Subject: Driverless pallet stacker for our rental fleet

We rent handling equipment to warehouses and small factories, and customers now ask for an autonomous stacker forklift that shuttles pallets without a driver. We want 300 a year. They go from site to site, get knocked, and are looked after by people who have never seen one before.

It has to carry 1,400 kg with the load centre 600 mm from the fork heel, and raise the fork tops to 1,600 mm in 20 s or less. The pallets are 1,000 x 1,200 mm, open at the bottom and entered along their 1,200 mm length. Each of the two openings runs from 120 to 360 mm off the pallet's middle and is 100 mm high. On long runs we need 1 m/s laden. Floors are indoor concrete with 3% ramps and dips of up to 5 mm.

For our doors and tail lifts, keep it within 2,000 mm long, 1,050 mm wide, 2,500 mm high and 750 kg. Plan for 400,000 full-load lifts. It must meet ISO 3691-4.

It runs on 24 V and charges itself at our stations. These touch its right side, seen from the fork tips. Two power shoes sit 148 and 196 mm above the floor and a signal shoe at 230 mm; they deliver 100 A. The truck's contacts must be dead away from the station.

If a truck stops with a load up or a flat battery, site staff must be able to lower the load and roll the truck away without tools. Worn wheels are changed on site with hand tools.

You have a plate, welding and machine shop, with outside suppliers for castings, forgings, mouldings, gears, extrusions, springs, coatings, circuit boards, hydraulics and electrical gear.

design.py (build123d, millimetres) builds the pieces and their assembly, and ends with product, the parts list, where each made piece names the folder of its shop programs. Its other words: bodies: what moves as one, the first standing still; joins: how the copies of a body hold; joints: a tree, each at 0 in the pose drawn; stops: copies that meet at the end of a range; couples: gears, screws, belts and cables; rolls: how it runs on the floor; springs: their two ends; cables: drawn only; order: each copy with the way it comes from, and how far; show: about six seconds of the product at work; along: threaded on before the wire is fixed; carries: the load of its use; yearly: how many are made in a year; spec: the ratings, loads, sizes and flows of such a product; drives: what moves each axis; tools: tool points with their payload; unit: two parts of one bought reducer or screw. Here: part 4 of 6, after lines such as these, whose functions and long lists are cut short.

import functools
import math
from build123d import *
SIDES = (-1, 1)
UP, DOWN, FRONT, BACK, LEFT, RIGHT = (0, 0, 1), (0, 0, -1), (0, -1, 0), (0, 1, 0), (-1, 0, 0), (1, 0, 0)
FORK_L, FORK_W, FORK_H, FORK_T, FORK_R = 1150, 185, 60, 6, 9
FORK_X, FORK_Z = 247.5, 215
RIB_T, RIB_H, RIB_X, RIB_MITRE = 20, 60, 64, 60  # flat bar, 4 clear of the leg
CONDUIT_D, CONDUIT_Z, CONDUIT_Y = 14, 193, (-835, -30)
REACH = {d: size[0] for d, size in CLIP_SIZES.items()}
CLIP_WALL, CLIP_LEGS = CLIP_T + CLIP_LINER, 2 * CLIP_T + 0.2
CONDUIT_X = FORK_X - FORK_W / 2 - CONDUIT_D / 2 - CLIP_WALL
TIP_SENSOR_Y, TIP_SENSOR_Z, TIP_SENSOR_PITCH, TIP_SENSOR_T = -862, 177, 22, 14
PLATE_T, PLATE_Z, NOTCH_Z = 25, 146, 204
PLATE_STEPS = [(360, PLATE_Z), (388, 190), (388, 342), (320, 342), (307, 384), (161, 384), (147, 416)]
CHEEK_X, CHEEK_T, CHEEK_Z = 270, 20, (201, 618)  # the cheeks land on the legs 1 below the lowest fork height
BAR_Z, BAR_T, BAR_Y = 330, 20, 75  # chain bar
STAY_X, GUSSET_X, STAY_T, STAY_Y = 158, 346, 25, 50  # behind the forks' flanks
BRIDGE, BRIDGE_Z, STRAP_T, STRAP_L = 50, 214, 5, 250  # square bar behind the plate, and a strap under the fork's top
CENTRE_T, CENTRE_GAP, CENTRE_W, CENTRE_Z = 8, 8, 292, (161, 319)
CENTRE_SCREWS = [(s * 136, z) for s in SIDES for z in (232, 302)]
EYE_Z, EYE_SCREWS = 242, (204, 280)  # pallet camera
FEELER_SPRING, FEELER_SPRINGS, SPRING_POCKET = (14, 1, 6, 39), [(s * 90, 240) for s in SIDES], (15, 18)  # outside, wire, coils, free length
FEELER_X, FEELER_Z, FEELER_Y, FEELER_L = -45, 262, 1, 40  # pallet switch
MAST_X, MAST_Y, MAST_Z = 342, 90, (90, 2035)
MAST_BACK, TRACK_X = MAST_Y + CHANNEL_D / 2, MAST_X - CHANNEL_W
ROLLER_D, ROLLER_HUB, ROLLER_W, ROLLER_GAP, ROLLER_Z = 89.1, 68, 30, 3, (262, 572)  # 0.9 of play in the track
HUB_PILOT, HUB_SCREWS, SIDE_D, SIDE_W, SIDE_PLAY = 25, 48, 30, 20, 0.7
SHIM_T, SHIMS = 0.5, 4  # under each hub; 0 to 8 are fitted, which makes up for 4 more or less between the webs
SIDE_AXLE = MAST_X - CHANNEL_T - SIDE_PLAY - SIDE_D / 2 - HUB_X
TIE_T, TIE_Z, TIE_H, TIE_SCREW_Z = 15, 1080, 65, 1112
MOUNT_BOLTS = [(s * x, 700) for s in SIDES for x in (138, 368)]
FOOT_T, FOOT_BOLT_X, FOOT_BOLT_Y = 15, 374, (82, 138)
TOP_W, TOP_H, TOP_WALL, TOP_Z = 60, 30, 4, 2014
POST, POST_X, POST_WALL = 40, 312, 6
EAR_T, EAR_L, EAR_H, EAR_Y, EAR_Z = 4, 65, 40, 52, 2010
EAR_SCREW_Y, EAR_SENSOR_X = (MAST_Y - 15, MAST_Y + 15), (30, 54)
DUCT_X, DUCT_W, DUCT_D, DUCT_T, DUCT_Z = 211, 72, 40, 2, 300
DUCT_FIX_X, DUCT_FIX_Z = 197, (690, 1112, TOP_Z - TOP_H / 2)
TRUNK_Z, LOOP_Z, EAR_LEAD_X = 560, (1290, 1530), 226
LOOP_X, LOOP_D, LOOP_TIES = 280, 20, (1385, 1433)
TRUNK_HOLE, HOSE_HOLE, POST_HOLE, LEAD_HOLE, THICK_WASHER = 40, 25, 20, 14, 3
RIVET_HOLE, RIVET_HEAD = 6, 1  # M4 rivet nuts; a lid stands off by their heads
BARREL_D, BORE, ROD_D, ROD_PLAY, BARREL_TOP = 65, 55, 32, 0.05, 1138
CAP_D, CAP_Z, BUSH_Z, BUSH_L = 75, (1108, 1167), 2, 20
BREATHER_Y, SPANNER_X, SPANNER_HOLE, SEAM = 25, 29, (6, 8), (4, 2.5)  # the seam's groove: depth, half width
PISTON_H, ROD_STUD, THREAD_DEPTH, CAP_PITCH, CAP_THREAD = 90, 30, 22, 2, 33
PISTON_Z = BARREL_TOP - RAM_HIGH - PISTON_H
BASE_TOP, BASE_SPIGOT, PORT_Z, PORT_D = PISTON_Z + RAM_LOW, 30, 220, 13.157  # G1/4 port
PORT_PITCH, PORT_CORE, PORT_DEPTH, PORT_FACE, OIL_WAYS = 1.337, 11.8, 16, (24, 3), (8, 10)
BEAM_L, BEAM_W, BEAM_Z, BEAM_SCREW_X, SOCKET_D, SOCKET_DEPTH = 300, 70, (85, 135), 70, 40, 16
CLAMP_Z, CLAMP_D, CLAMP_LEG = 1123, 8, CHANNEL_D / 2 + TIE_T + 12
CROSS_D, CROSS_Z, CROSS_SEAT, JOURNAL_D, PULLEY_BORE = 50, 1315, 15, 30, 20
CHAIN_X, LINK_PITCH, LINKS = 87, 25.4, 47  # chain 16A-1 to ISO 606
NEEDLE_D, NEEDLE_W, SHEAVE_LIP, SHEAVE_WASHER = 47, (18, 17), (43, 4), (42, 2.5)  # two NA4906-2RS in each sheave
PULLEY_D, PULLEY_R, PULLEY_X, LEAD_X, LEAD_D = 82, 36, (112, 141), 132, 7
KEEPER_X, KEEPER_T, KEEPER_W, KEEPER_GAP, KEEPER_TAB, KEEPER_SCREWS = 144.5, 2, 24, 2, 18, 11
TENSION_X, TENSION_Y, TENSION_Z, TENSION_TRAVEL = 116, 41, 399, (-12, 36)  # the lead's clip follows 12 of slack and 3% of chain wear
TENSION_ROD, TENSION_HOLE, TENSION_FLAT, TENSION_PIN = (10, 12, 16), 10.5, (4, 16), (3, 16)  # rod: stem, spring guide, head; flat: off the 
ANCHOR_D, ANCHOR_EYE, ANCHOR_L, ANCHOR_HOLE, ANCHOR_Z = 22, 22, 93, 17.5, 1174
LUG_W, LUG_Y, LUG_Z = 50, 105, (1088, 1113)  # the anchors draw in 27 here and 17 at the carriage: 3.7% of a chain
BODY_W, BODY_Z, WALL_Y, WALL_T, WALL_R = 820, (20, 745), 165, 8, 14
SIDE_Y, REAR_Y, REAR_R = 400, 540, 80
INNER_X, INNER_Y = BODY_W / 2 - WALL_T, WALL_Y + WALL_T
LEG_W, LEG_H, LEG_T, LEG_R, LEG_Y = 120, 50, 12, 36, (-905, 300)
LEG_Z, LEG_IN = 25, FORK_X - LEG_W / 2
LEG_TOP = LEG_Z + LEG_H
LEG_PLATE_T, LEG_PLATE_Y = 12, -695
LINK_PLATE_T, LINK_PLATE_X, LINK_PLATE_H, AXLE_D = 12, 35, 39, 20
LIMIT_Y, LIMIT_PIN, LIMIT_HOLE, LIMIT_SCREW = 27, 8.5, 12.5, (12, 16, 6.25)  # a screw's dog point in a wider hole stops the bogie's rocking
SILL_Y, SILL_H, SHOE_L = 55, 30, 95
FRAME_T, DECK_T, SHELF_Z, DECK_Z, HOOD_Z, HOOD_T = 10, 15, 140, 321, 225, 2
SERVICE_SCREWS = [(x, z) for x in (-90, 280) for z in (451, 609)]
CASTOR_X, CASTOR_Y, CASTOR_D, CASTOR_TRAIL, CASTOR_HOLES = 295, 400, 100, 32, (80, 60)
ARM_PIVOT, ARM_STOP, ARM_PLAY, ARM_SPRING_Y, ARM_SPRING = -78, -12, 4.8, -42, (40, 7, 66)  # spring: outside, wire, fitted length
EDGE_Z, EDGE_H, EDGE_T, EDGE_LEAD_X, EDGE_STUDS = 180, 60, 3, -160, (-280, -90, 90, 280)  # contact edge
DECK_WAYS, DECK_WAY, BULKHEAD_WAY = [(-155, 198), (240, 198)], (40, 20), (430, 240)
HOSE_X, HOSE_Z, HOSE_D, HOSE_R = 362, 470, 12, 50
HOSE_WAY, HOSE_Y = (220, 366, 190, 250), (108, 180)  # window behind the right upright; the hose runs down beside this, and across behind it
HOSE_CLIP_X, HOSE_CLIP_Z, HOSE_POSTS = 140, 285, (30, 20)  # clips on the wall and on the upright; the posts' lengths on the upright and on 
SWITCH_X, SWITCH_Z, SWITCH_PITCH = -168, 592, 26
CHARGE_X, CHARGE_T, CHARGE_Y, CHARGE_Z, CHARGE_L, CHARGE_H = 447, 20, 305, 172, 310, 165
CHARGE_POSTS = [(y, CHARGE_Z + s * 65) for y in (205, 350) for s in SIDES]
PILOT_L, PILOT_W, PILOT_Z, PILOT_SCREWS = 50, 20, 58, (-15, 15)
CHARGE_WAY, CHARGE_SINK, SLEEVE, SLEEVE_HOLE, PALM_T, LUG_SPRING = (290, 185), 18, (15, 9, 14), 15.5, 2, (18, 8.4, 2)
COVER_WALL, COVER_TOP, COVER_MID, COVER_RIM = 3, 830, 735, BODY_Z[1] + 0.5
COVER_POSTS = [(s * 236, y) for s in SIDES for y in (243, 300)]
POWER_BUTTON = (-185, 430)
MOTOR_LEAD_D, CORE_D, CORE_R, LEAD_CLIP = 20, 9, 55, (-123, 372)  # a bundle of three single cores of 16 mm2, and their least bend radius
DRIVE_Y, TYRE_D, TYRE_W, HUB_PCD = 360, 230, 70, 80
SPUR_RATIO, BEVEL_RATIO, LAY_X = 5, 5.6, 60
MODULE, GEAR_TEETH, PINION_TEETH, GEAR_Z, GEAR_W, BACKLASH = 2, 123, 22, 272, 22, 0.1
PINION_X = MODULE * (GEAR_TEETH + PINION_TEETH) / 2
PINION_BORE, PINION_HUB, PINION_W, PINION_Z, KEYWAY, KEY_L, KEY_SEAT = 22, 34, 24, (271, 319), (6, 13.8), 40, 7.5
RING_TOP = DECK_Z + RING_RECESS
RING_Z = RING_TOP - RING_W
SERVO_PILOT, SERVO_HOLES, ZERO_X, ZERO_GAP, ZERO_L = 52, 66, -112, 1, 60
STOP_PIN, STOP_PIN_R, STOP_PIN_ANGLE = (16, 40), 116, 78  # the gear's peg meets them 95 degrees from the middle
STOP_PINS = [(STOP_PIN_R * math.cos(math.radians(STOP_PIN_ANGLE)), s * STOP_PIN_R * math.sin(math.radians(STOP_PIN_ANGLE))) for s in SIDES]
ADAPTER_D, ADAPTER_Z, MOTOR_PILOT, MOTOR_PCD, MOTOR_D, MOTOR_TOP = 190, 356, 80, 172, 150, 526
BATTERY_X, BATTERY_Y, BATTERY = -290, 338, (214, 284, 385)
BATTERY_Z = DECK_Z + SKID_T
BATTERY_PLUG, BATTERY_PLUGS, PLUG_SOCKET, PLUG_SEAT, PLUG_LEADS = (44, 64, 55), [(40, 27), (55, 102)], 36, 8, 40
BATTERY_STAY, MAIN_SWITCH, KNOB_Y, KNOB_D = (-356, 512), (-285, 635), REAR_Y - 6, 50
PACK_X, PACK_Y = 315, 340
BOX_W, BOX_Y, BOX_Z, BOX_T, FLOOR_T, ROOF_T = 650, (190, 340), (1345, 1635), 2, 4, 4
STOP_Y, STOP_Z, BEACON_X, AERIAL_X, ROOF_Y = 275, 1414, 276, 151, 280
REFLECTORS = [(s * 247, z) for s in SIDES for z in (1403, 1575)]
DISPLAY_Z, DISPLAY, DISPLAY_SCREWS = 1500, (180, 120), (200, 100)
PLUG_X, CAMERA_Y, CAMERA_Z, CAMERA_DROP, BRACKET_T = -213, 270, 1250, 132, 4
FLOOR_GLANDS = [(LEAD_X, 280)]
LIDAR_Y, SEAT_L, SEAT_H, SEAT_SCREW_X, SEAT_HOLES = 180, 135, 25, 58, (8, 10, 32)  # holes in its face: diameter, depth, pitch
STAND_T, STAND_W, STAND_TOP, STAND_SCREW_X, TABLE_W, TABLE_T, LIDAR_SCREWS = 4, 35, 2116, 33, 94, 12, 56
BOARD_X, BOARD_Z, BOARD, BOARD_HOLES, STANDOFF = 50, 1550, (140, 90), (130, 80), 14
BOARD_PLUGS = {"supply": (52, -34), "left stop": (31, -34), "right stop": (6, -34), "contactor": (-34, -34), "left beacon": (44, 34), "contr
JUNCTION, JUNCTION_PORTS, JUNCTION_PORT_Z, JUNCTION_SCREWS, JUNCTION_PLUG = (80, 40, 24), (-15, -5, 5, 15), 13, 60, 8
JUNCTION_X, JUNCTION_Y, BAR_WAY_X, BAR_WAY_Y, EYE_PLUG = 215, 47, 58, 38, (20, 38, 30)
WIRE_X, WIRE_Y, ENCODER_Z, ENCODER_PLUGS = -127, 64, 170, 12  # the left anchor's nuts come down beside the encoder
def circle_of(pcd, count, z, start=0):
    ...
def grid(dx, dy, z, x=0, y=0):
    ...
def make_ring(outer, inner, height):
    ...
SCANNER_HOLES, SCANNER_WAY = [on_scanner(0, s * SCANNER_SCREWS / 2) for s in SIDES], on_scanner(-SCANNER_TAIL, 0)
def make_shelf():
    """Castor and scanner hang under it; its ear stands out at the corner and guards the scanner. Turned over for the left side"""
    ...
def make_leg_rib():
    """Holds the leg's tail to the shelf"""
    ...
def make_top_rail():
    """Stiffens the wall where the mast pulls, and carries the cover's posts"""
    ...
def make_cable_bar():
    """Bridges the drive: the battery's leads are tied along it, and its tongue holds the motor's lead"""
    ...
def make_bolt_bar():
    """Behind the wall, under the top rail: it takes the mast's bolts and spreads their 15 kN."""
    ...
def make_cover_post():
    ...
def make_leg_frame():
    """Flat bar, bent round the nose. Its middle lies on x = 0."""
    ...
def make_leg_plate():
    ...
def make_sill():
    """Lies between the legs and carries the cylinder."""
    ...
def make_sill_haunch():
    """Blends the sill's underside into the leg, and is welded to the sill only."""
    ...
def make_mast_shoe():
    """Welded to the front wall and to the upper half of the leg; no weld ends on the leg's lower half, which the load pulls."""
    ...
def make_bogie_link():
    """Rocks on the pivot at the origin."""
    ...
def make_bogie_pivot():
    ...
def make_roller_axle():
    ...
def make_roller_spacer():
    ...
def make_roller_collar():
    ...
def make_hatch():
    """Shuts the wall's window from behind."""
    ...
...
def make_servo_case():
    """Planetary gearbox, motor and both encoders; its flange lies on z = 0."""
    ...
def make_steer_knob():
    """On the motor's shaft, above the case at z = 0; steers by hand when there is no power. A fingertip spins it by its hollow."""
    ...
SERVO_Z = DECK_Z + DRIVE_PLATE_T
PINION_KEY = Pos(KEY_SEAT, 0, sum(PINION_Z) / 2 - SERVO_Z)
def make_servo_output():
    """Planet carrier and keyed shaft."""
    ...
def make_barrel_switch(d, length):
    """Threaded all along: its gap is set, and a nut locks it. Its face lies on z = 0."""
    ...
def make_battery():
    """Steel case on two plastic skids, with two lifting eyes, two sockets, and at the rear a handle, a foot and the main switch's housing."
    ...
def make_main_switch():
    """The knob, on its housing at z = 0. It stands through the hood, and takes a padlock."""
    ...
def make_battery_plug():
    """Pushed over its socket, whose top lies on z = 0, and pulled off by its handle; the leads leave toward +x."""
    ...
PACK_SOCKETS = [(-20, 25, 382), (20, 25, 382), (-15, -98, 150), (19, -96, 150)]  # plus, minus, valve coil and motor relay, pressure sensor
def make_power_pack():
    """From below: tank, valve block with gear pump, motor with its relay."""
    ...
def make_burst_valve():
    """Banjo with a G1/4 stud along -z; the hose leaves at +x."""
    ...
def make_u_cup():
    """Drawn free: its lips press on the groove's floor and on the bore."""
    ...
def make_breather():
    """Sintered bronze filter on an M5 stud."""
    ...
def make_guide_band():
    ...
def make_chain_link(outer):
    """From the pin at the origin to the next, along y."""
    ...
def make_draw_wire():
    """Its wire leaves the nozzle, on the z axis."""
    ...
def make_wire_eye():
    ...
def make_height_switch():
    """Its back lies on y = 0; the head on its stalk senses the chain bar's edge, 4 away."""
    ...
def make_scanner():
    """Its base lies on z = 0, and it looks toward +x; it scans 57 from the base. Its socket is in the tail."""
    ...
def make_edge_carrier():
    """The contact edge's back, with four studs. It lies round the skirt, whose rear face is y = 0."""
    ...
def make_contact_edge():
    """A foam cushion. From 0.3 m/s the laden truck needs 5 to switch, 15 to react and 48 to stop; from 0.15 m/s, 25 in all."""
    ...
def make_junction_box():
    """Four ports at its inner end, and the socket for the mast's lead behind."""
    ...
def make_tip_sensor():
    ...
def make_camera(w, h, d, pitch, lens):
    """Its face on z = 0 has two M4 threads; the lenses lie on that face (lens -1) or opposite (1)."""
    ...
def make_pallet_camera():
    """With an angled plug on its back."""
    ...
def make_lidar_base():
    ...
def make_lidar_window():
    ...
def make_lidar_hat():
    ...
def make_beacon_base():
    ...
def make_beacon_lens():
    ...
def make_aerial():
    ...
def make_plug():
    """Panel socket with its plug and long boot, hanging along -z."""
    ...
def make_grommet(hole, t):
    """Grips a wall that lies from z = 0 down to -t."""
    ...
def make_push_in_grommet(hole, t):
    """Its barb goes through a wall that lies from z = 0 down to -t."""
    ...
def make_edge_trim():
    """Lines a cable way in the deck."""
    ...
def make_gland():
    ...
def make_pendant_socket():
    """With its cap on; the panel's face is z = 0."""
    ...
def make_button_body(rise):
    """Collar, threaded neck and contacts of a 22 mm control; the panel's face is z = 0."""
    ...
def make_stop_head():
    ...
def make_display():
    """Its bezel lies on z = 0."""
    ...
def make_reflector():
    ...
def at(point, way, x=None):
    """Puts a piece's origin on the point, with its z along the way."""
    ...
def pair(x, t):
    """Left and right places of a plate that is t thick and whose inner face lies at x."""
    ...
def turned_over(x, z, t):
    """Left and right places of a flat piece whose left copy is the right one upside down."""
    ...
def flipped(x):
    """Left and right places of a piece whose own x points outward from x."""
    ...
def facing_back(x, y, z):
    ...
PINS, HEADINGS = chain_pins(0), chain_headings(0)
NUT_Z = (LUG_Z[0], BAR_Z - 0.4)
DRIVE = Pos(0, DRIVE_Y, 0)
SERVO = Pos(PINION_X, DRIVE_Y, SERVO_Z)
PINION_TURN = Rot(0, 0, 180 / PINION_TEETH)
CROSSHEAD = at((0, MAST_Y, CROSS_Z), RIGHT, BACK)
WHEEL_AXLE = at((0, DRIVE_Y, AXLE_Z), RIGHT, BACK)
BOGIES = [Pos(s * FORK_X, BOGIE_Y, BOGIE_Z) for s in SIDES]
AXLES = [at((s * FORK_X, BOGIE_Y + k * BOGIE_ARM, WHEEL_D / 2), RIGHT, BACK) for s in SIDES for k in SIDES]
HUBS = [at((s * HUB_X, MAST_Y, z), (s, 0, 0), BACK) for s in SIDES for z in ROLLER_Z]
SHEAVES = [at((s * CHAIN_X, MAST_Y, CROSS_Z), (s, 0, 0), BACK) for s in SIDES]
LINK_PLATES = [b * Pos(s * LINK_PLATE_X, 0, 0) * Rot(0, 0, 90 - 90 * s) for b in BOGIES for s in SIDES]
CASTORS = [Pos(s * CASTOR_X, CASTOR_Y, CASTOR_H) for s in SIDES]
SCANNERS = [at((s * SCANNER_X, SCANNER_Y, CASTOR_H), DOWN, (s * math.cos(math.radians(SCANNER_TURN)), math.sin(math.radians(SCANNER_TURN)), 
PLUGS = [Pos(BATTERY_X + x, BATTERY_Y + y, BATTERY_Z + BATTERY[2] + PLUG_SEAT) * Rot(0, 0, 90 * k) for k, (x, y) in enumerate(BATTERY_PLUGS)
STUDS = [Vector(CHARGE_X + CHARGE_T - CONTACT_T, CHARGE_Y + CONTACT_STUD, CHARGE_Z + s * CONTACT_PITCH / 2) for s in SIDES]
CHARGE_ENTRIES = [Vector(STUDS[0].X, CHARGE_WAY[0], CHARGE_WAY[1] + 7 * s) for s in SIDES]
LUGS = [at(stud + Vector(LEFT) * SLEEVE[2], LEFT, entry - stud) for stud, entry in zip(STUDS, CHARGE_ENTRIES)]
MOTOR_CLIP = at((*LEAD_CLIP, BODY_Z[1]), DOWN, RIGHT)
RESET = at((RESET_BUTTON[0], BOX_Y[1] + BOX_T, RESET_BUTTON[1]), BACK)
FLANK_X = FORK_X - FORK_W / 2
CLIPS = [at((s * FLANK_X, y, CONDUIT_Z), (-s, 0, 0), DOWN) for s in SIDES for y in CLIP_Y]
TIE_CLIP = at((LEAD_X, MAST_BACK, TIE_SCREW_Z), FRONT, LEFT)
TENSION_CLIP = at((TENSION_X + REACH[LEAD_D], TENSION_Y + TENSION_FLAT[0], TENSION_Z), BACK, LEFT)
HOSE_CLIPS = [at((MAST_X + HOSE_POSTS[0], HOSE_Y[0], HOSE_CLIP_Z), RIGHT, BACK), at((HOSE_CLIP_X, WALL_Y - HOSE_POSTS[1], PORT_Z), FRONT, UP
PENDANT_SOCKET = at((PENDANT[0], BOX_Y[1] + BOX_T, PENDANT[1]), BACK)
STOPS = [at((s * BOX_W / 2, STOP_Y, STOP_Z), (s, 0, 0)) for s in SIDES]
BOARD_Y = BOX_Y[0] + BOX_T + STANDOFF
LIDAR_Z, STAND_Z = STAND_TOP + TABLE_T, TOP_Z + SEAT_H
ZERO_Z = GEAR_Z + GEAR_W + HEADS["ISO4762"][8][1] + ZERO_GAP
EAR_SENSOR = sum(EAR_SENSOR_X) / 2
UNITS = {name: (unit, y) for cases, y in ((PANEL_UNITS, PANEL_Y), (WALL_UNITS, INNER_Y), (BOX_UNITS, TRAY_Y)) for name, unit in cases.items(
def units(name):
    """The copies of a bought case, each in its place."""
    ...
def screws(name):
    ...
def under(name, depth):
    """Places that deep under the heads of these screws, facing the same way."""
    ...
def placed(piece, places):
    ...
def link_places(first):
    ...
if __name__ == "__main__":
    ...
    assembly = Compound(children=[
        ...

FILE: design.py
        *placed(make_shelf(), turned_over(0, SHELF_Z - FRAME_T, FRAME_T)),  # Shelf
        *placed(make_leg_rib(), [Pos(0, LEG_Y[1] - FRAME_T - 8, 0) * p for p in pair(LEG_IN, INNER_X - LEG_IN)]),  # Leg rib
        Pos(0, 0, BODY_Z[1] - WALL_T) * make_top_rail(),  # Top rail-1
        Pos(0, 0, BODY_Z[1]) * make_cable_bar(),  # Cable bar-1
        MOTOR_CLIP * make_clip_band(MOTOR_LEAD_D),  # Lead clip-1
        MOTOR_CLIP * make_clip_liner(MOTOR_LEAD_D),  # Lead clip liner-1
        Pos(0, INNER_Y, 0) * make_bolt_bar(),  # Bolt bar-1
        *placed(make_cover_post(), [Pos(*p, BODY_Z[1]) for p in COVER_POSTS]),  # Cover post
        *placed(make_leg_frame(), [Pos(s * FORK_X, 0, LEG_Z) for s in SIDES]),  # Leg frame
        *placed(make_leg_plate(), [turned_over(FORK_X, z, LEG_PLATE_T)[k] for k in (0, 1) for z in (LEG_Z, LEG_TOP - LEG_PLATE_T)]),  # Leg plate
        Pos(0, 0, BEAM_Z[0] - SILL_H) * make_sill(),  # Sill-1
        *placed(make_sill_haunch(), [Pos(s * LEG_IN, SILL_Y + FRAME_T / 2, BEAM_Z[0] - SILL_H) * Rot(0, 0, 90 - 90 * s) for s in SIDES]),  # Sill haunch
        *placed(make_mast_shoe(), [Pos(s * (LEG_IN + LEG_W), (SILL_Y + WALL_Y) / 2, LEG_Z) * Rot(0, 0, 90 - 90 * s) for s in SIDES]),  # Mast shoe
        *placed(make_bogie_pivot(), [b * at((0, 0, 0), RIGHT, BACK) for b in BOGIES]),  # Bogie pivot

        *placed(make_spring_pin(5, 45), [b * Pos(s * (LEG_W - LEG_T) / 2, 0, -14) for b in BOGIES for s in SIDES]),  # Pivot pin
        *placed(make_limit_pin(), [b * at((s * (LEG_W / 2 - LEG_T), LIMIT_Y, 0), (s, 0, 0), BACK) for b in BOGIES for s in SIDES]),  # Limit pin
        *placed(make_bogie_link(), LINK_PLATES),  # Bogie link
        *placed(make_bogie_bush(), [p * at((0, 0, 0), LEFT, BACK) for p in LINK_PLATES]),  # Bogie bush
        *placed(make_roller_axle(), AXLES),  # Roller axle
        *placed(make_spring_pin(5, 35), [a * at((0, -17.5, s * (LINK_PLATE_X + LINK_PLATE_T / 2)), BACK) for a in AXLES for s in SIDES]),  # Axle pin
        *placed(make_roller_spacer(), [a * Pos(0, 0, -18) for a in AXLES]),  # Roller spacer
        *placed(make_roller_collar(), [a * Pos(0, 0, z) for a in AXLES for z in (-35, 32)]),  # Roller collar
        *placed(make_ring(28.6, 20, 14), [a * Pos(0, 0, z) for a in AXLES for z in (-32, 18)]),  # Roller inner ring
        *placed(make_ring(47, 29.2, 14), [a * Pos(0, 0, z) for a in AXLES for z in (-32, 18)]),  # Roller outer ring
        *placed(make_load_wheel(), AXLES),  # Load wheel
        *placed(make_castor_plate(), CASTORS),  # Castor plate
        *placed(make_castor_fork(), CASTORS),  # Castor fork
        *placed(make_castor_arm(), CASTORS),  # Castor arm
        *placed(make_castor_spring(), [c * Pos(0, ARM_SPRING_Y, ARM_SEAT) for c in CASTORS]),  # Castor spring
        *placed(make_castor_wheel(), [c * at((0, CASTOR_TRAIL, CASTOR_AXLE), RIGHT) for c in CASTORS]),  # Castor wheel
        *placed(make_scanner(), SCANNERS),  # Corner scanner
        Pos(0, REAR_Y, EDGE_Z) * make_contact_edge(),  # Contact edge-1
        Pos(0, REAR_Y, EDGE_Z) * make_edge_carrier(),  # Edge carrier-1
        *placed(make_nut("ISO4032 M6"), [at((x, REAR_Y - WALL_T, EDGE_Z), FRONT) for x in EDGE_STUDS]),  # Edge nut
        Pos(0, INNER_Y, 0) * make_hatch(),  # Hatch-1
        Pos(0, REAR_Y, 0) * make_hood(),  # Hood-1
        Pos(0, REAR_Y, 0) * make_service_door(),  # Service door-1
        *placed(make_clinch_nut(), [at((x, REAR_Y - HOOD_T, z), FRONT) for x, z in SERVICE_SCREWS]),  # Clinch nut
        *placed(make_thumb_screw(), [at((x, REAR_Y + HOOD_T, z), BACK) for x, z in SERVICE_SCREWS]),  # Thumb screw
        Pos(0, 0, 0) * make_top_cover(),  # Top cover-1
        Pos(*POWER_BUTTON, COVER_TOP) * make_button_body(10),  # Start button-1
        Pos(*POWER_BUTTON, COVER_TOP - COVER_WALL - 6) * make_ring(29, 22, 6),  # Start button nut-1
        Pos(CHARGE_X, CHARGE_Y, CHARGE_Z) * make_charge_block(),  # Charge block-1
        *placed(make_charge_bar(), [Pos(p.X, CHARGE_Y, p.Z) for p in STUDS]),  # Charge bar
        Pos(STUDS[0].X, CHARGE_Y, CHARGE_Z + PILOT_Z) * make_pilot_bar(),  # Pilot bar-1
        *placed(make_contact_sleeve(), [at(p, LEFT) for p in STUDS]),  # Contact sleeve
        *placed(make_charge_lug(), LUGS),  # Charge lug
        *placed(make_ring(*LUG_SPRING), [p * Pos(0, 0, PALM_T) for p in LUGS]),  # Lug spring
        *placed(make_nut("ISO4032 M8"), [p * Pos(0, 0, PALM_T + LUG_SPRING[2]) for p in LUGS]),  # Lug nut
        *placed(make_charge_spacer(), [at((BODY_W / 2, y, z), RIGHT) for y, z in CHARGE_POSTS]),  # Charge spacer
        *placed(make_ring(17, 6.4, THICK_WASHER), [p for name in ("Bar screw", "Cover screw", "Pilot screw") for p in under(name, THICK_WASHER)]),  # Thick washer
        *placed(make_grommet(TRUNK_HOLE, WALL_T), [at((DUCT_X, WALL_Y, TRUNK_Z), FRONT), at((BODY_W / 2, *CHARGE_WAY), RIGHT), at((DUCT_X, BOX_Y[0], LOOP_Z[1]), FRONT)]),  # Wall grommet
        *placed(make_grommet(TRUNK_HOLE, DUCT_T), [at((DUCT_X, MAST_BACK, z), BACK) for z in (TRUNK_Z, *LOOP_Z)]),  # Duct grommet
        at((WIRE_X, WALL_Y, ENCODER_Z), FRONT) * make_push_in_grommet(LEAD_HOLE, WALL_T),  # Lead grommet-1
        at((EAR_LEAD_X, MAST_BACK - DUCT_T, DUCT_FIX_Z[2]), FRONT) * make_push_in_grommet(LEAD_HOLE, DUCT_T + TOP_WALL),  # Tie grommet-1
        *placed(make_push_in_grommet(HOSE_HOLE, FRAME_T), [at((FRAME_T - LEG_IN, *BULKHEAD_WAY), RIGHT), *[Pos(s * SCANNER_WAY[0], SCANNER_WAY[1], SHELF_Z) for s in SIDES]]),  # Bulkhead grommet
        *placed(make_push_in_grommet(POST_HOLE, 3), [at((0, LIDAR_Y + s * STAND_W / 2, (STAND_Z + STAND_T + STAND_TOP) / 2), (0, s, 0)) for s in SIDES]),  # Post grommet
        *placed(make_push_in_grommet(LEAD_HOLE, BAR_T), [Pos(s * BAR_WAY_X, BAR_WAY_Y, BAR_Z + BAR_T) for s in SIDES]),  # Bar grommet
        *placed(make_edge_trim(), [Pos(*way, DECK_Z - DECK_T) for way in DECK_WAYS]),  # Edge trim
        at((HOSE_X, WALL_Y, HOSE_Z), FRONT) * make_push_in_grommet(HOSE_HOLE, WALL_T),  # Hose grommet-1
        Pos(0, INNER_Y, 0) * make_control_plate(),  # Control plate-1
        *units("Traction drive"),  # Traction drive
        *units("Steering drive"),  # Steering drive
        *units("Main contactor"),  # Main contactor
        *units("Main fuse"),  # Main fuse
        *units("Body terminal"),  # Body terminal
        *units("Fuse block"),  # Fuse block
        *units("Precharge resistor"),  # Precharge resistor
        *units("Control relay"),  # Control relay
        *units("Vehicle controller"),  # Vehicle controller
        Pos(SWITCH_X, WALL_Y, SWITCH_Z) * make_height_switch(),  # Height switch-1
        Pos(BATTERY_X, BATTERY_Y, BATTERY_Z) * make_battery(),  # Battery-1
        facing_back(MAIN_SWITCH[0], KNOB_Y, MAIN_SWITCH[1]) * make_main_switch(),  # Main switch-1
        *placed(make_battery_plug(), PLUGS),  # Battery plug
        Pos(PACK_X, PACK_Y, DECK_Z) * make_power_pack(),  # Power pack-1
        DRIVE * Pos(0, 0, DECK_Z) * make_drive_plate(),  # Drive plate-1
        *placed(make_stop_pin(), [DRIVE * Pos(*p, SERVO_Z - STOP_PIN[1]) for p in STOP_PINS]),  # Steer stop
        DRIVE * Pos(0, 0, RING_Z) * make_slewing_outer(),  # Slewing outer ring-1
        DRIVE * Pos(0, 0, RING_Z) * make_slewing_inner(),  # Slewing inner ring-1
        DRIVE * Pos(0, 0, GEAR_Z) * make_steering_gear(),  # Steering gear-1
        DRIVE * Pos(0, 0, RING_TOP) * make_motor_adapter(),  # Motor adapter-1
        DRIVE * make_gearbox_case(),  # Gearbox case-1
        DRIVE * make_gearbox_input(),  # Gearbox input-1
        DRIVE * Pos(LAY_X, 0, 0) * make_gearbox_lay_shaft(),  # Gearbox lay shaft-1
        WHEEL_AXLE * make_gearbox_output(),  # Gearbox output-1
        WHEEL_AXLE * make_drive_wheel(),  # Drive wheel-1
        DRIVE * make_motor_stator(),  # Motor stator-1
        DRIVE * make_motor_rotor(),  # Motor rotor-1
        DRIVE * Pos(6, 0, 318) * make_key(6, 25),  # Motor key-1
        DRIVE * Pos(0, 0, MOTOR_TOP) * make_brake_body(),  # Brake body-1
        DRIVE * Pos(0, 0, MOTOR_TOP) * make_brake_disc(),  # Brake disc-1
        DRIVE * Pos(0, 0, MOTOR_TOP + 43) * make_motor_encoder(),  # Motor encoder-1
        SERVO * make_servo_case(),  # Servo case-1
        SERVO * Pos(0, 0, SERVO_TOP) * make_steer_knob(),  # Steer knob-1
        SERVO * PINION_TURN * make_servo_output(),  # Servo output-1
        SERVO * PINION_TURN * PINION_KEY * make_key(KEYWAY[0], KEY_L),  # Pinion key-1
        Pos(PINION_X, DRIVE_Y, PINION_Z[0]) * PINION_TURN * make_pinion(),  # Pinion-1
        Pos(PINION_X, DRIVE_Y, PINION_Z[0] - 3) * make_ring(30, 8.4, 3),  # Pinion washer-1
        DRIVE * Pos(ZERO_X, 0, ZERO_Z) * make_barrel_switch(8, ZERO_L),  # Zero switch-1
        *placed(make_nut("ISO4035 M8"), [DRIVE * Pos(ZERO_X, 0, SERVO_Z), Pos(PLUG_X, ROOF_Y, SHELL_Z[0])]),  # Fine nut
        *placed(make_upright(), [Pos(s * MAST_X, MAST_Y, MAST_Z[0]) * Rot(0, 0, 90 - 90 * s) for s in SIDES]),  # Upright
        *placed(make_mast_foot(), turned_over(0, LEG_TOP, FOOT_T)),  # Mast foot
        Pos(0, MAST_BACK, 0) * make_mount_plate(),  # Mount plate-1
        Pos(0, MAST_BACK, TIE_Z) * make_middle_tie(),  # Middle tie-1
        *placed(make_chain_lug(), [Pos(s * CHAIN_X, 0, 0) for s in SIDES]),  # Chain lug
        Pos(0, MAST_Y, CLAMP_Z - 10) * make_saddle(),  # Saddle-1
        Pos(0, MAST_BACK + TOP_W / 2, TOP_Z - TOP_H / 2) * make_top_tie(),  # Top tie-1
        Pos(0, LIDAR_Y, TOP_Z - TOP_WALL) * make_nut_bar(),  # Nut bar-1
        *placed(make_box_post(), [Pos(s * POST_X, MAST_BACK + POST / 2, sum(BOX_Z) / 2) * Rot(0, 90 - 90 * s, 0) for s in SIDES]),  # Box post
        *placed(make_ring(24, 13, 2.5), [at((x, MAST_BACK, z), FRONT) for x, z in MOUNT_BOLTS]),  # Mast washer
        *placed(make_ring(20, 10.5, 2), under("End stop screw", 2)),  # End stop washer
        *placed(make_rivet_nut(), under("Lid screw", DUCT_T + RIVET_HEAD) + under("Door screw", BOX_T + RIVET_HEAD)),  # Rivet nut
        *placed(make_ear(), [Pos(s * MAST_X, EAR_Y, EAR_Z) * Rot(0, 90 - 90 * s, 0) for s in SIDES]),  # Ear
        *placed(make_camera(28, 36, 30, EAR_SENSOR_X[1] - EAR_SENSOR_X[0], 1), [at((s * (MAST_X + EAR_SENSOR), EAR_Y + EAR_T, EAR_Z), BACK, UP) for s in SIDES]),  # Overhead sensor
        Pos(DUCT_X, MAST_BACK, 0) * make_duct_tray(),  # Duct tray-1
        Pos(DUCT_X, MAST_BACK - DUCT_D, 0) * make_duct_lid(),  # Duct lid-1
        Pos(0, LIDAR_Y, TOP_Z) * make_lidar_seat(),  # Lidar seat-1
        Pos(0, LIDAR_Y, STAND_Z) * make_lidar_flange(),  # Lidar flange-1
        Pos(0, LIDAR_Y, STAND_Z + STAND_T) * make_lidar_post(),  # Lidar post-1
        Pos(0, LIDAR_Y, STAND_TOP) * make_lidar_table(),  # Lidar table-1
        Pos(0, LIDAR_Y, LIDAR_Z) * make_lidar_base(),  # Lidar base-1
        Pos(0, LIDAR_Y, LIDAR_Z + 50) * make_lidar_window(),  # Lidar window-1
        Pos(0, LIDAR_Y, LIDAR_Z + 92) * make_lidar_hat(),  # Lidar hat-1
        Pos(0, MAST_Y, BEAM_Z[0]) * make_foot_beam(),  # Foot beam-1
        Pos(WIRE_X, WIRE_Y, BEAM_Z[1]) * make_draw_wire(),  # Draw wire encoder-1
        Pos(0, MAST_Y, BEAM_Z[1]) * make_cylinder_base(),  # Cylinder base-1
        Pos(0, MAST_Y, BASE_TOP - BASE_SPIGOT) * make_barrel(),  # Barrel-1
        Pos(0, MAST_Y, BARREL_TOP) * make_cylinder_cap(),  # Cylinder cap-1
        Pos(0, MAST_Y, BARREL_TOP + BUSH_Z) * make_ring(36, ROD_D + 0.02, BUSH_L),  # Rod bush-1
        Pos(0, MAST_Y, BARREL_TOP + BUSH_Z + BUSH_L) * make_ring(40, ROD_D - ROD_PLAY, 7),  # Wiper-1
        Pos(0, MAST_Y + BREATHER_Y, CAP_Z[1]) * make_breather(),  # Breather-1
        at((0, MAST_Y + BARREL_D / 2 - PORT_FACE[1], PORT_Z), BACK, RIGHT) * make_ring(20.6, 13.7, 2),  # Port seal-1
        at((0, MAST_Y + BARREL_D / 2 - PORT_FACE[1] + 2, PORT_Z), BACK, RIGHT) * make_burst_valve(),  # Burst valve-1
        Pos(0, MAST_Y, PISTON_Z) * make_piston(),  # Piston-1
        Pos(0, MAST_Y, PISTON_Z + 6) * make_u_cup(),  # Piston seal-1
        Pos(0, MAST_Y, PISTON_Z + 21.15) * make_guide_band(),  # Guide band-1
        Pos(0, MAST_Y, PISTON_Z + PISTON_H) * make_piston_rod(),  # Piston rod-1
        Pos(0, MAST_Y, CLAMP_Z) * make_clamp_bolt(),  # Clamp bolt-1
        *placed(make_nut("ISO4032 M8"), [at((s * (CAP_D + CLAMP_D) / 2, MAST_BACK + TIE_T, CLAMP_Z), BACK) for s in SIDES]),  # Clamp nut
        CROSSHEAD * make_crosshead(),  # Crosshead-1
        Pos(0, MAST_Y, CROSS_Z) * make_sheave_guard(),  # Sheave guard-1
        *placed(make_sheave(), SHEAVES),  # Sheave
        *placed(make_ring(35, JOURNAL_D, NEEDLE_W[0]), [s * Pos(0, 0, z) for s in SHEAVES for z in (-NEEDLE_W[0], 0)]),  # Needle inner ring
        *placed(make_ring(NEEDLE_D, 35.2, NEEDLE_W[1]), [s * Pos(0, 0, z) for s in SHEAVES for z in (-NEEDLE_W[1], 0)]),  # Needle outer ring
        *placed(make_ring(SHEAVE_WASHER[0], JOURNAL_D + 0.1, SHEAVE_WASHER[1]), [s * Pos(0, 0, NEEDLE_W[0]) for s in SHEAVES]),  # Sheave washer
        *placed(make_circlip(28.6, 1.5, 3.5), [at((s * (CIRCLIP_X + 0.05), MAST_Y, CROSS_Z), (s, 0, 0)) for s in SIDES]),  # Sheave circlip
        CROSSHEAD * Pos(0, 0, PULLEY_X[0]) * make_cable_pulley(),  # Cable pulley-1
        CROSSHEAD * Pos(0, 0, PULLEY_X[1] + 0.3) * make_ring(37, 21, 3),  # Pulley washer-1
        CROSSHEAD * Pos(0, 0, KEEPER_X) * make_lead_keeper(),  # Lead keeper-1
        TIE_CLIP * make_clip_band(LEAD_D),  # Tie clip-1
        TIE_CLIP * make_clip_liner(LEAD_D),  # Tie clip liner-1
        Pos(REACH[LEAD_D] - LEAD_X, MAST_BACK, TIE_SCREW_Z) * make_tie_pad(),  # Tie pad-1
        HOSE_CLIPS[0] * Pos(REACH[HOSE_D], 0, 0) * make_clip_post(HOSE_POSTS[0]),  # Mast clip post-1
        HOSE_CLIPS[1] * Pos(REACH[HOSE_D], 0, 0) * make_clip_post(HOSE_POSTS[1]),  # Wall clip post-1
        *placed(make_clip_band(HOSE_D), HOSE_CLIPS),  # Hose clip
        *placed(make_clip_liner(HOSE_D), HOSE_CLIPS),  # Hose clip liner
        *placed(make_cable_tie(), [Pos(LOOP_X, MAST_BACK + POST / 2, z) for z in LOOP_TIES]),  # Cable tie
        *placed(make_chain_link(True), link_places(0)),  # Outer link
        *placed(make_chain_link(False), link_places(1)),  # Inner link
        *placed(make_chain_anchor(), [Pos(s * CHAIN_X, *PINS[i]) for i in (0, -1) for s in SIDES]),  # Chain anchor
        *placed(make_nut("ISO4032 M16"), [Pos(s * CHAIN_X, PINS[i][0], NUT_Z[i] - 14.8) for i in (0, -1) for s in SIDES]),  # Anchor nut
        *placed(make_nut("ISO4035 M16"), [Pos(s * CHAIN_X, PINS[i][0], z) for i, z in ((0, NUT_Z[0] - 22.8), (-1, NUT_Z[-1] - 22.8), (0, LUG_Z[1])) for s in SIDES]),  # Anchor lock nut
        Pos(0, 0, 0) * make_carriage_plate(),  # Carriage plate-1
        *placed(make_fork(), [Pos(s * FORK_X, 0, FORK_Z) for s in SIDES]),  # Fork
        *placed(make_fork_tip(), [Pos(s * FORK_X, 0, FORK_Z) for s in SIDES]),  # Fork tip
        *placed(make_fork_rib(), [Pos(s * FORK_X, 0, FORK_Z - FORK_T - RIB_H / 2) * p for s in SIDES for p in flipped(RIB_X)]),  # Fork rib
        *placed(make_cheek(), pair(CHEEK_X, CHEEK_T)),  # Cheek
        Pos(0, 0, BAR_Z) * make_chain_bar(),  # Chain bar-1
        *placed(make_stay(), pair(STAY_X, STAY_T)),  # Stay
        *placed(make_heel_gusset(), pair(GUSSET_X, STAY_T)),  # Heel gusset
        *placed(make_heel_bridge(), pair(STAY_X + STAY_T, CHEEK_X - STAY_X - STAY_T)),  # Heel bridge
        *placed(make_heel_strap(), [Pos(s * FORK_X, 0, FORK_Z - FORK_T - STRAP_T) for s in SIDES]),  # Heel strap
        *placed(make_roller_shim(), [h * Pos(0, 0, -SHIM_T * (k + 1)) for h in HUBS for k in range(SHIMS)]),  # Roller shim
        *placed(make_roller_hub(), HUBS),  # Mast roller inner ring
        *placed(make_ring(ROLLER_D, ROLLER_HUB + 0.2, ROLLER_W), [h * Pos(0, 0, ROLLER_GAP) for h in HUBS]),  # Mast roller
        *placed(make_ring(SIDE_D, 12.1, SIDE_W), [h * at((-SIDE_W / 2, 0, SIDE_AXLE), RIGHT) for h in HUBS]),  # Side roller
        Pos(0, PLATE_T / 2, PLATE_STEPS[2][1]) * make_guard(),  # Guard-1
        Pos(0, -CENTRE_GAP - CENTRE_T, 0) * make_centre_plate(),  # Centre plate-1
        *placed(make_centre_spacer(), [at((x, -CENTRE_GAP, z), BACK) for x, z in CENTRE_SCREWS]),  # Centre spacer
        *placed(make_centre_spring(), [at((x, -CENTRE_GAP, z), BACK) for x, z in FEELER_SPRINGS]),  # Centre spring
        at((FEELER_X, FEELER_Y, FEELER_Z), BACK) * make_barrel_switch(12, FEELER_L),  # Pallet switch-1
        at((FEELER_X, PLATE_T, FEELER_Z), BACK) * make_nut("ISO4035 M12"),  # Pallet switch nut-1
        facing_back(0, -CENTRE_GAP, EYE_Z) * make_pallet_camera(),  # Pallet camera-1
        *placed(make_conduit(), [at((s * CONDUIT_X, CONDUIT_Y[0], CONDUIT_Z), BACK) for s in SIDES]),  # Conduit
        *placed(make_clip_band(CONDUIT_D), CLIPS),  # Conduit clip
        *placed(make_clip_liner(CONDUIT_D), CLIPS),  # Conduit clip liner
        *placed(make_tip_sensor(), [at((s * FLANK_X, TIP_SENSOR_Y, TIP_SENSOR_Z), (-s, 0, 0), DOWN) for s in SIDES]),  # Tip sensor
        Pos(JUNCTION_X, JUNCTION_Y, BAR_Z + BAR_T) * make_junction_box(),  # Junction box-1
        Pos(TENSION_X, TENSION_Y, TENSION_SEAT) * make_tension_rod(),  # Tension rod-1

        Pos(TENSION_X, TENSION_Y, TENSION_SEAT) * make_lead_spring(),  # Lead spring-1
        at((TENSION_X, TENSION_Y - TENSION_PIN[1] / 2, TENSION_PIN_Z), BACK) * make_spring_pin(*TENSION_PIN),  # Tension pin-1
        TENSION_CLIP * make_clip_band(LEAD_D),  # Tension clip-1
        TENSION_CLIP * make_clip_liner(LEAD_D),  # Tension clip liner-1
        Pos(WIRE_X, WIRE_Y, BAR_Z) * make_wire_eye(),  # Wire eye-1
        Pos(0, BOX_Y[0], 0) * make_box_shell(),  # Box shell-1
        Pos(0, BOX_Y[0], BOX_Z[0]) * make_box_floor(),  # Box floor-1
        Pos(0, BOX_Y[0], SHELL_Z[1]) * make_box_roof(),  # Box roof-1
        Pos(0, BOX_Y[1] + BOX_T, 0) * make_box_door(),  # Box door-1
        Pos(0, BOX_Y[0] + BOX_T, 0) * make_box_tray(),  # Box tray-1
        *units("Computer"),  # Computer
        *units("Converter"),  # Converter
        *units("Radio switch"),  # Radio switch
        *units("Safety controller"),  # Safety controller
        *units("Lead splitter"),  # Lead splitter
        *units("Sounder"),  # Sounder
        *placed(make_ring(4.2, 3, STANDOFF), [facing_back(x, BOX_Y[0] + BOX_T, z) for x, z, _ in grid(*BOARD_HOLES, 0, BOARD_X, BOARD_Z)]),  # Standoff
        facing_back(BOARD_X, BOARD_Y, BOARD_Z) * make_stop_board(),  # Stop board-1
        facing_back(0, BOX_Y[1] + BOX_T, DISPLAY_Z) * make_display(),  # Display-1
        *placed(make_nut("ISO4032 M4"), under("Display screw", 6 + BOX_T + 3.2)),  # Display nut
        RESET * make_button_body(10),  # Reset button-1
        RESET * Pos(0, 0, -BOX_T - 6) * make_ring(29, 22, 6),  # Reset button nut-1
        PENDANT_SOCKET * make_pendant_socket(),  # Pendant socket-1
        PENDANT_SOCKET * Pos(0, 0, -BOX_T - 3) * make_nut("socket"),  # Pendant socket nut-1
        *placed(make_button_body(11), STOPS),  # Stop button
        *placed(make_stop_head(), STOPS),  # Stop button head
        *placed(make_ring(29, 22, 6), [s * Pos(0, 0, -BOX_T - 6) for s in STOPS]),  # Stop button nut
        *placed(make_beacon_base(), [Pos(s * BEACON_X, ROOF_Y, BOX_Z[1]) for s in SIDES]),  # Beacon base
        *placed(make_beacon_lens(), [Pos(s * BEACON_X, ROOF_Y, BOX_Z[1] + 36) for s in SIDES]),  # Beacon lens
        *placed(make_nut("ISO4035 M10"), [at((s * BEACON_X, ROOF_Y, BOX_Z[1] - ROOF_T), DOWN) for s in SIDES]),  # Beacon nut
        *placed(make_aerial(), [Pos(s * AERIAL_X, ROOF_Y, BOX_Z[1]) for s in SIDES]),  # Aerial
        *placed(make_nut("ISO4035 M8"), [at((s * AERIAL_X, ROOF_Y, SHELL_Z[1]), DOWN) for s in SIDES]),  # Aerial nut
        *placed(make_reflector(), [at((x, BOX_Y[0], z), FRONT, RIGHT) for x, z in REFLECTORS]),  # Reflector
        Pos(PLUG_X, ROOF_Y, BOX_Z[0]) * make_plug(),  # Camera plug-1
        *placed(make_gland(), [at((*p, BOX_Z[0]), DOWN) for p in FLOOR_GLANDS]),  # Gland
        *placed(make_nut("gland"), [Pos(*p, SHELL_Z[0]) for p in FLOOR_GLANDS]),  # Gland nut
        Pos(0, CAMERA_Y, BOX_Z[0]) * make_camera_bracket(),  # Camera bracket-1
        facing_back(0, CAMERA_Y, CAMERA_Z) * make_camera(60, 70, 35, 40, 1),  # Safety camera-1
        *screws("Castor screw"),  # Castor screw
        *screws("Scanner screw"),  # Scanner screw
        *screws("Skirt screw"),  # Skirt screw
        *screws("Hatch screw"),  # Hatch screw
        *screws("Wall screw"),  # Wall screw
        *screws("Stay screw"),  # Stay screw
        *screws("Panel screw"),  # Panel screw
        *screws("Terminal screw"),  # Terminal screw
        *screws("Switch screw"),  # Switch screw
        *screws("Ring screw"),  # Ring screw
        *screws("Stack screw"),  # Stack screw
        *screws("Motor screw"),  # Motor screw
        *screws("Servo screw"),  # Servo screw
        *screws("Pinion screw"),  # Pinion screw
        *screws("Steer peg"),  # Steer peg
        *screws("Wheel screw"),  # Wheel screw
        *screws("Drive screw"),  # Drive screw
        *screws("Battery screw"),  # Battery screw
        *screws("Pack screw"),  # Pack screw
        *screws("Charge screw"),  # Charge screw
        *screws("Bar screw"),  # Bar screw
        *screws("Pilot screw"),  # Pilot screw
        *screws("Lug screw"),  # Lug screw
        *screws("Cable bar screw"),  # Cable bar screw
        *screws("Lead clip screw"),  # Lead clip screw
        *screws("Hood screw"),  # Hood screw
        *screws("Cover screw"),  # Cover screw
        *screws("Mast bolt"),  # Mast bolt
        *screws("Foot screw"),  # Foot screw
        *screws("End stop screw"),  # End stop screw
        *screws("Beam screw"),  # Beam screw
        *screws("Encoder screw"),  # Encoder screw
        *screws("Crosshead screw"),  # Crosshead screw
        *screws("Tie clip screw"),  # Tie clip screw
        *screws("Top tie screw"),  # Top tie screw
        *screws("Keeper screw"),  # Keeper screw
        *screws("Sheave guard screw"),  # Sheave guard screw
        *screws("Tension screw"),  # Tension screw
        *screws("Hose clip screw"),  # Hose clip screw
        *screws("Hub screw"),  # Hub screw
        *screws("Centre screw"),  # Centre screw
        *screws("Eye screw"),  # Eye screw
        *screws("Clip screw"),  # Clip screw
        *screws("Tip screw"),  # Tip screw
        *screws("Junction screw"),  # Junction screw
        *screws("Duct screw"),  # Duct screw
        *screws("Lid screw"),  # Lid screw
        *screws("Ear screw"),  # Ear screw
        *screws("Overhead screw"),  # Overhead screw
        *screws("Seat screw"),  # Seat screw
        *screws("Stand screw"),  # Stand screw
        *screws("Lidar screw"),  # Lidar screw
        *screws("Box screw"),  # Box screw
        *screws("Face screw"),  # Face screw
        *screws("Tray screw"),  # Tray screw
        *screws("Board screw"),  # Board screw
        *screws("Bracket screw"),  # Bracket screw
        *screws("Camera screw"),  # Camera screw
        *screws("Display screw"),  # Display screw
        *screws("Door screw"),  # Door screw
    ])


# ---- Cables ----
# Each is drawn in bare, then ends in a keyed plug that is wired by hand or in a crimped lug, and is tied beside every grommet; most plugs, lugs and ties aren't drawn


def cable(d, finish, *corners, bend=0, least=0, body="frame"):
    """Runs from corner to corner. Each is rounded by three diameters or the least radius, or as far as bend where there is room. A fourth entry names its body."""
    spots, bodies = [Vector(*c[:3]) for c in corners], [c[3] if len(c) > 3 else body for c in corners]
    runs = [b - a for a, b in zip(spots, spots[1:])]
    through = [(bodies[0], spots[0], runs[0])]
    for k, (before, after) in enumerate(zip(runs, runs[1:]), 1):
        slope = math.tan(math.radians(before.get_angle(after)) / 2)
        back = max(3.05 * d * slope, least * slope, min(bend * slope, before.length / 2, after.length / 2))
        through += [(bodies[k], spots[k] - before.normalized() * back, before), (bodies[k], spots[k] + after.normalized() * back, after)]
    through.append((bodies[-1], spots[-1], runs[-1]))
    kept = [p for p, q in zip(through, through[1:]) if (p[1] - q[1]).length > 0.5] + through[-1:]
    return {"d": d, "finish": finish, "through": [[b, [round(v, 1) for v in p], [round(v, 3) for v in way.normalized()]] for b, p, way in kept]}


def cores(finish, *corners):
    """Three single cores that lie together round this line, which starts along y."""
    spots = [Vector(*c[:3]) for c in corners]
    ways = [(b - a).normalized() for a, b in zip(spots, spots[1:])]
    for x, z, _ in circle_of(MOTOR_LEAD_D - CORE_D, 3, 0, 90):
        aside, line = Vector(x, 0, z), []
        for corner, spot, before, after in zip(corners, spots, ways[:1] + ways, ways + ways[-1:]):
            mitre = aside - before * (aside.dot(after) / (1 + before.dot(after)))
            line.append((*(spot + mitre), *corner[3:]))
            aside = mitre - after * mitre.dot(after)
        yield cable(CORE_D, finish, *line, least=CORE_R)


def held_by(clip, d):
    """The middle of what a P-clip holds."""
    return tuple((clip * Pos(0, 0, CLIP_WALL + d / 2)).position)


def socket(name, number, copy=1):
    (x, z, _, _, depth, sockets), y = UNITS[f"{name}-{copy}"]
    return (x + sockets[number][0], y + depth + 10, z + sockets[number][1])


def board_plug(name):
    return (BOARD_X - BOARD_PLUGS[name][0], BOARD_Y + 10, BOARD_Z + BOARD_PLUGS[name][1])


def into(end, y):
    """The last two corners of a cable that comes along the plane y to a socket that faces back."""
    return [(end[0], y, end[2]), end]


def onto(end, z):
    """The same along the plane z, to a socket that faces up or down."""
    return [(end[0], end[1], z, *end[3:]), end]


def out_of(start, y):
    return into(start, y)[::-1]


def off(start, z):
    return onto(start, z)[::-1]


def patch(d, finish, start, end, y, *by):
    """From socket to socket along the plane y, by way of these places (x, z)."""
    return cable(d, finish, *out_of(start, y), *[(x, y, z) for x, z in by], *into(end, y))


def terminal(number):
    return socket("Body terminal", number)


def plug_lead(plug, v, z=PLUG_LEADS):
    return tuple((PLUGS[plug] * Pos(BATTERY_PLUG[0] / 2, v, z)).position)


def along_the_bar(v, x, y):
    """From the battery's supply plug forward to a lane on the cable bar."""
    start = plug_lead(0, v)
    return [start, (x, *start[1:]), (x, y, start[2])]


def up_to_terminal(x, z, number, y):
    """From the left way in the deck, or from the wall, across below the control plate, and up to the terminal."""
    return [(x, LEFT_WAY[1], z), (x + 60, y, z), (terminal(number)[0] - 16, y, z), (terminal(number)[0] - 16, y, 545), *into(terminal(number), y)]


def trunk(d, finish, u, v, number, end, y):
    """From the body through the duct, round the service loop, into the box."""
    x, (low, high), loop, plane = DUCT_X + u, LOOP_Z, MAST_BACK + POST / 2, 232 + 9 * (number - 12)
    body = [*out_of(terminal(number), plane), (x, plane, TRUNK_Z + v), (x, MAST_BACK + 10, TRUNK_Z + v), (x, 123 + v, TRUNK_Z + v), (x, 123 + v, low - v)]
    return cable(d, finish, *body, (x, loop + u, low - v), (LOOP_X + v, loop + u, low + 50), (LOOP_X + v, loop + u, high - 50), (x, loop + u, high + v - 5), (x, loop + 30, high + v - 5), (x, y, high + v - 5), *into(end, y), bend=90)


def down_the_duct(u, end, y):
    x, z = DUCT_X + u, LOOP_Z[1] + 9
    return [(x, 122, z), (x, MAST_BACK, z), (x, y, z), *into(end, y)]


def lidar_lead(s, end, y):
    """Loops out to the right, and runs through the post and along the tie to the duct's mouth."""
    start, post = (s * 20, LIDAR_Y - 55, LIDAR_Z + 22), (STAND_Z + STAND_T + STAND_TOP) / 2
    loop = [(s * 20, 100, start[2]), (50 + 4 * s, 105, 2222 - 6 * s), (122 - 5 * s, 120, 2214 - 6 * s), (104 - 5 * s, 122, 2122 + 4 * s), (0, 116, post + 3 * s), (0, 242, post + 3 * s)]
    return cable(5, "#c9d2cf plastic" if s < 0 else "#3f7f78 plastic", start, *loop, (90, 215 + 3 * s, TOP_Z + 9 + 3 * s), (DUCT_X - 6 + 3 * s, 122, TOP_Z + 20), *down_the_duct(3 * s - 6, end, y), bend=60)


def ear_lead(s, end, y):
    """From the sensor's underside through the top tie to the duct."""
    x, z, u = s * (MAST_X + EAR_SENSOR), DUCT_FIX_Z[2], EAR_LEAD_X + 2 * s
    tie = [(s * (MAST_X + 16), LIDAR_Y - 15, z), (u, LIDAR_Y - 15, z), (u, 122, z)]
    return cable(3, BLACK, *off((x, EAR_Y + 18, EAR_Z - 14), EAR_Z - 28), *tie, (u, 122, LOOP_Z[1] + 60), *down_the_duct(4 + 2 * s, end, y))


def carriage_lead(d, port, x, *rest):
    """From a port of the junction box along the plate's back, and down through the chain bar at x."""
    y, lane, top = JUNCTION_Y + JUNCTION_PORTS[port], PLATE_T + 4, JUNCTION_Z + 6 * port
    start = JUNCTION_X - JUNCTION[0] / 2 - JUNCTION_PLUG
    return cable(d, BLACK, (start, y, JUNCTION_Z), (start - 10, y, JUNCTION_Z), (LEAD_X, lane, top), (BAR_WAY_X + 22, lane, top), (x, BAR_WAY_Y, top), *rest, body="carriage")


def fork_lead(s, port):
    """On along the conduit."""
    x, y = s * (BAR_WAY_X + 2.8), BAR_WAY_Y
    return carriage_lead(3, port, x, (x, y, FORK_Z), (s * CONDUIT_X, y, CONDUIT_Z), (s * CONDUIT_X, TIP_SENSOR_Y + 18, CONDUIT_Z))


def height_lead(d, finish, s, x, *rest):
    """From the draw-wire encoder through the wall, and up through the left way in the deck at x."""
    plug, way = WIRE_X + s * ENCODER_PLUGS / 2, WIRE_X + s * 2.4
    start = [(u, y, ENCODER_Z) for u, y in ((plug, MAST_Y + 24), (plug, MAST_Y + 36), (way, MAST_BACK), (way, LEFT_WAY[1]))]
    return cable(d, finish, *start, (x, LEFT_WAY[1], 260), *rest)


def charge_lead(finish, s):
    """From the bar's lug through the wall and the deck, along the deck behind the drive, and up to the charging plug."""
    lug, entry, plug = (LUGS[s > 0] * Pos(27, 0, 4.5)).position, CHARGE_ENTRIES[s > 0], plug_lead(1, 15 * s)
    way, deck, rear = (DECK_WAYS[1][0] - 4 + 6 * s, DECK_WAYS[1][1]), 360 + 6 * s, 518 + 6 * s
    inside = [(310, entry.Y, entry.Z), (*way, entry.Z + 10), (*way, deck), (218, 260, deck), (218, rear, deck), (-196 - 6 * s, rear, deck), (-196 - 6 * s, rear, 680), (plug[0], rear, plug[2])]
    return cable(10, finish, tuple(lug), (lug.X, entry.Y, entry.Z), *inside, plug)


def motor_lead(end, lane, *rest):
    """Rises beside the steering axis, where it only twists, and runs forward under the cable bar."""
    return [*off(end, TWIST_Z), (*end[:2], lane), *rest]


def mast_lead():
    """From the splitter down through the gland, up through the tie's clip, over the pulley, and through the sprung clip to the junction box."""
    grip, under_tie, loop = (*held_by(TENSION_CLIP, LEAD_D), "lead tensioner"), TIE_Z - 24, JUNCTION_END[1] + 24
    box = [*out_of(SPLITTER[0], 254), (*FLOOR_GLANDS[0], SPLITTER[0][2]), (*FLOOR_GLANDS[0], under_tie)]
    tie = [*onto(CLIP_AT, under_tie), (*CLIP_AT[:2], TIE_Z + TIE_H), (LEAD_X, MAST_Y + PULLEY_R, ANCHOR_Z + 20)]
    pulley = [(LEAD_X, MAST_Y - s * PULLEY_R, CROSS_Z + PULLEY_R, "ram") for s in SIDES]
    sprung = [(LEAD_X, MAST_Y - PULLEY_R, TENSION_Z + 150, grip[3]), *onto(grip, TENSION_Z + 20), (*grip[:2], JUNCTION_Z + 5, grip[3])]
    slack = [(*corner, "carriage") for corner in ((LEAD_X + 40, loop, JUNCTION_Z), *into(JUNCTION_END, loop))]
    return cable(LEAD_D, WHITE, *box, *tie, *pulley, *sprung, *slack, bend=PULLEY_R)


def hose():
    """From the pack through the wall, down beside the right upright, through the window behind it, and along the wall to the banjo."""
    (x, y, _), (_, wall, _) = (held_by(clip, HOSE_D) for clip in HOSE_CLIPS)
    level = [(x, y), (MAST_X, HOSE_Y[1]), (TRACK_X - 10, HOSE_Y[1]), (HOSE_CLIP_X + 55, wall), (HOSE_CLIP_X - 40, wall), (60, BANJO_Y), (28, BANJO_Y)]
    return cable(HOSE_D, BLACK, (HOSE_X, PACK_Y - 70, HOSE_Z), (HOSE_X, y, HOSE_Z), (x, y, 380), *[(*corner, PORT_Z) for corner in level], least=HOSE_R)


BLACK, WHITE, LIVE, SIGNAL, ORANGE, YELLOW = "black rubber", "white plastic", "red plastic", "grey plastic", "orange plastic", "yellow plastic"
PACK_ENDS = [(PACK_X + x, PACK_Y + y, DECK_Z + z) for x, y, z in PACK_SOCKETS]
MOTOR_ENDS = [(x, DRIVE_Y + y, z, "steer") for x, y, z in MOTOR_SOCKETS]
SERVO_ENDS = [(PINION_X + x, DRIVE_Y + y, SERVO_Z + z) for x, y, z in SERVO_SOCKETS]
JUNCTION_Z, CLIP_AT, LEFT_WAY = BAR_Z + BAR_T + JUNCTION_PORT_Z, held_by(TIE_CLIP, LEAD_D), DECK_WAYS[0]
JUNCTION_END = (JUNCTION_X + JUNCTION_SCREWS / 2 - 2, JUNCTION_Y + JUNCTION[1] / 2 + JUNCTION_PLUG, JUNCTION_Z)
EYE_END = (EYE_PLUG[0], EYE_PLUG[1] - CENTRE_GAP, EYE_Z + EYE_PLUG[2], "pallet plate")
PILOT_END, BUS_END = (CHARGE_X - THICK_WASHER - 6, CHARGE_Y + PILOT_SCREWS[1], CHARGE_Z + PILOT_Z), plug_lead(0, -10, PLUG_LEADS + 10)
LANE_Z, LOOP_TOP, TWIST_Z, BANJO_Y = plug_lead(0, 0)[2], BODY_Z[1] - CLIP_WALL - MOTOR_LEAD_D / 2, 640, MAST_Y + BARREL_D / 2 - PORT_FACE[1] + 15
POWER_IN, POWER_OUT = ([socket("Main contactor", number, copy) for copy in (1, 2)] for number in (0, 1))
SPLITTER = [socket("Lead splitter", number) for number in range(3)]
CABLES = [
    # Power, 25 mm2
    cable(10, LIVE, *along_the_bar(-20, -196, 261), (110, 261, LANE_Z), (171, 306, LANE_Z), *into(socket("Main fuse", 0), 306)),
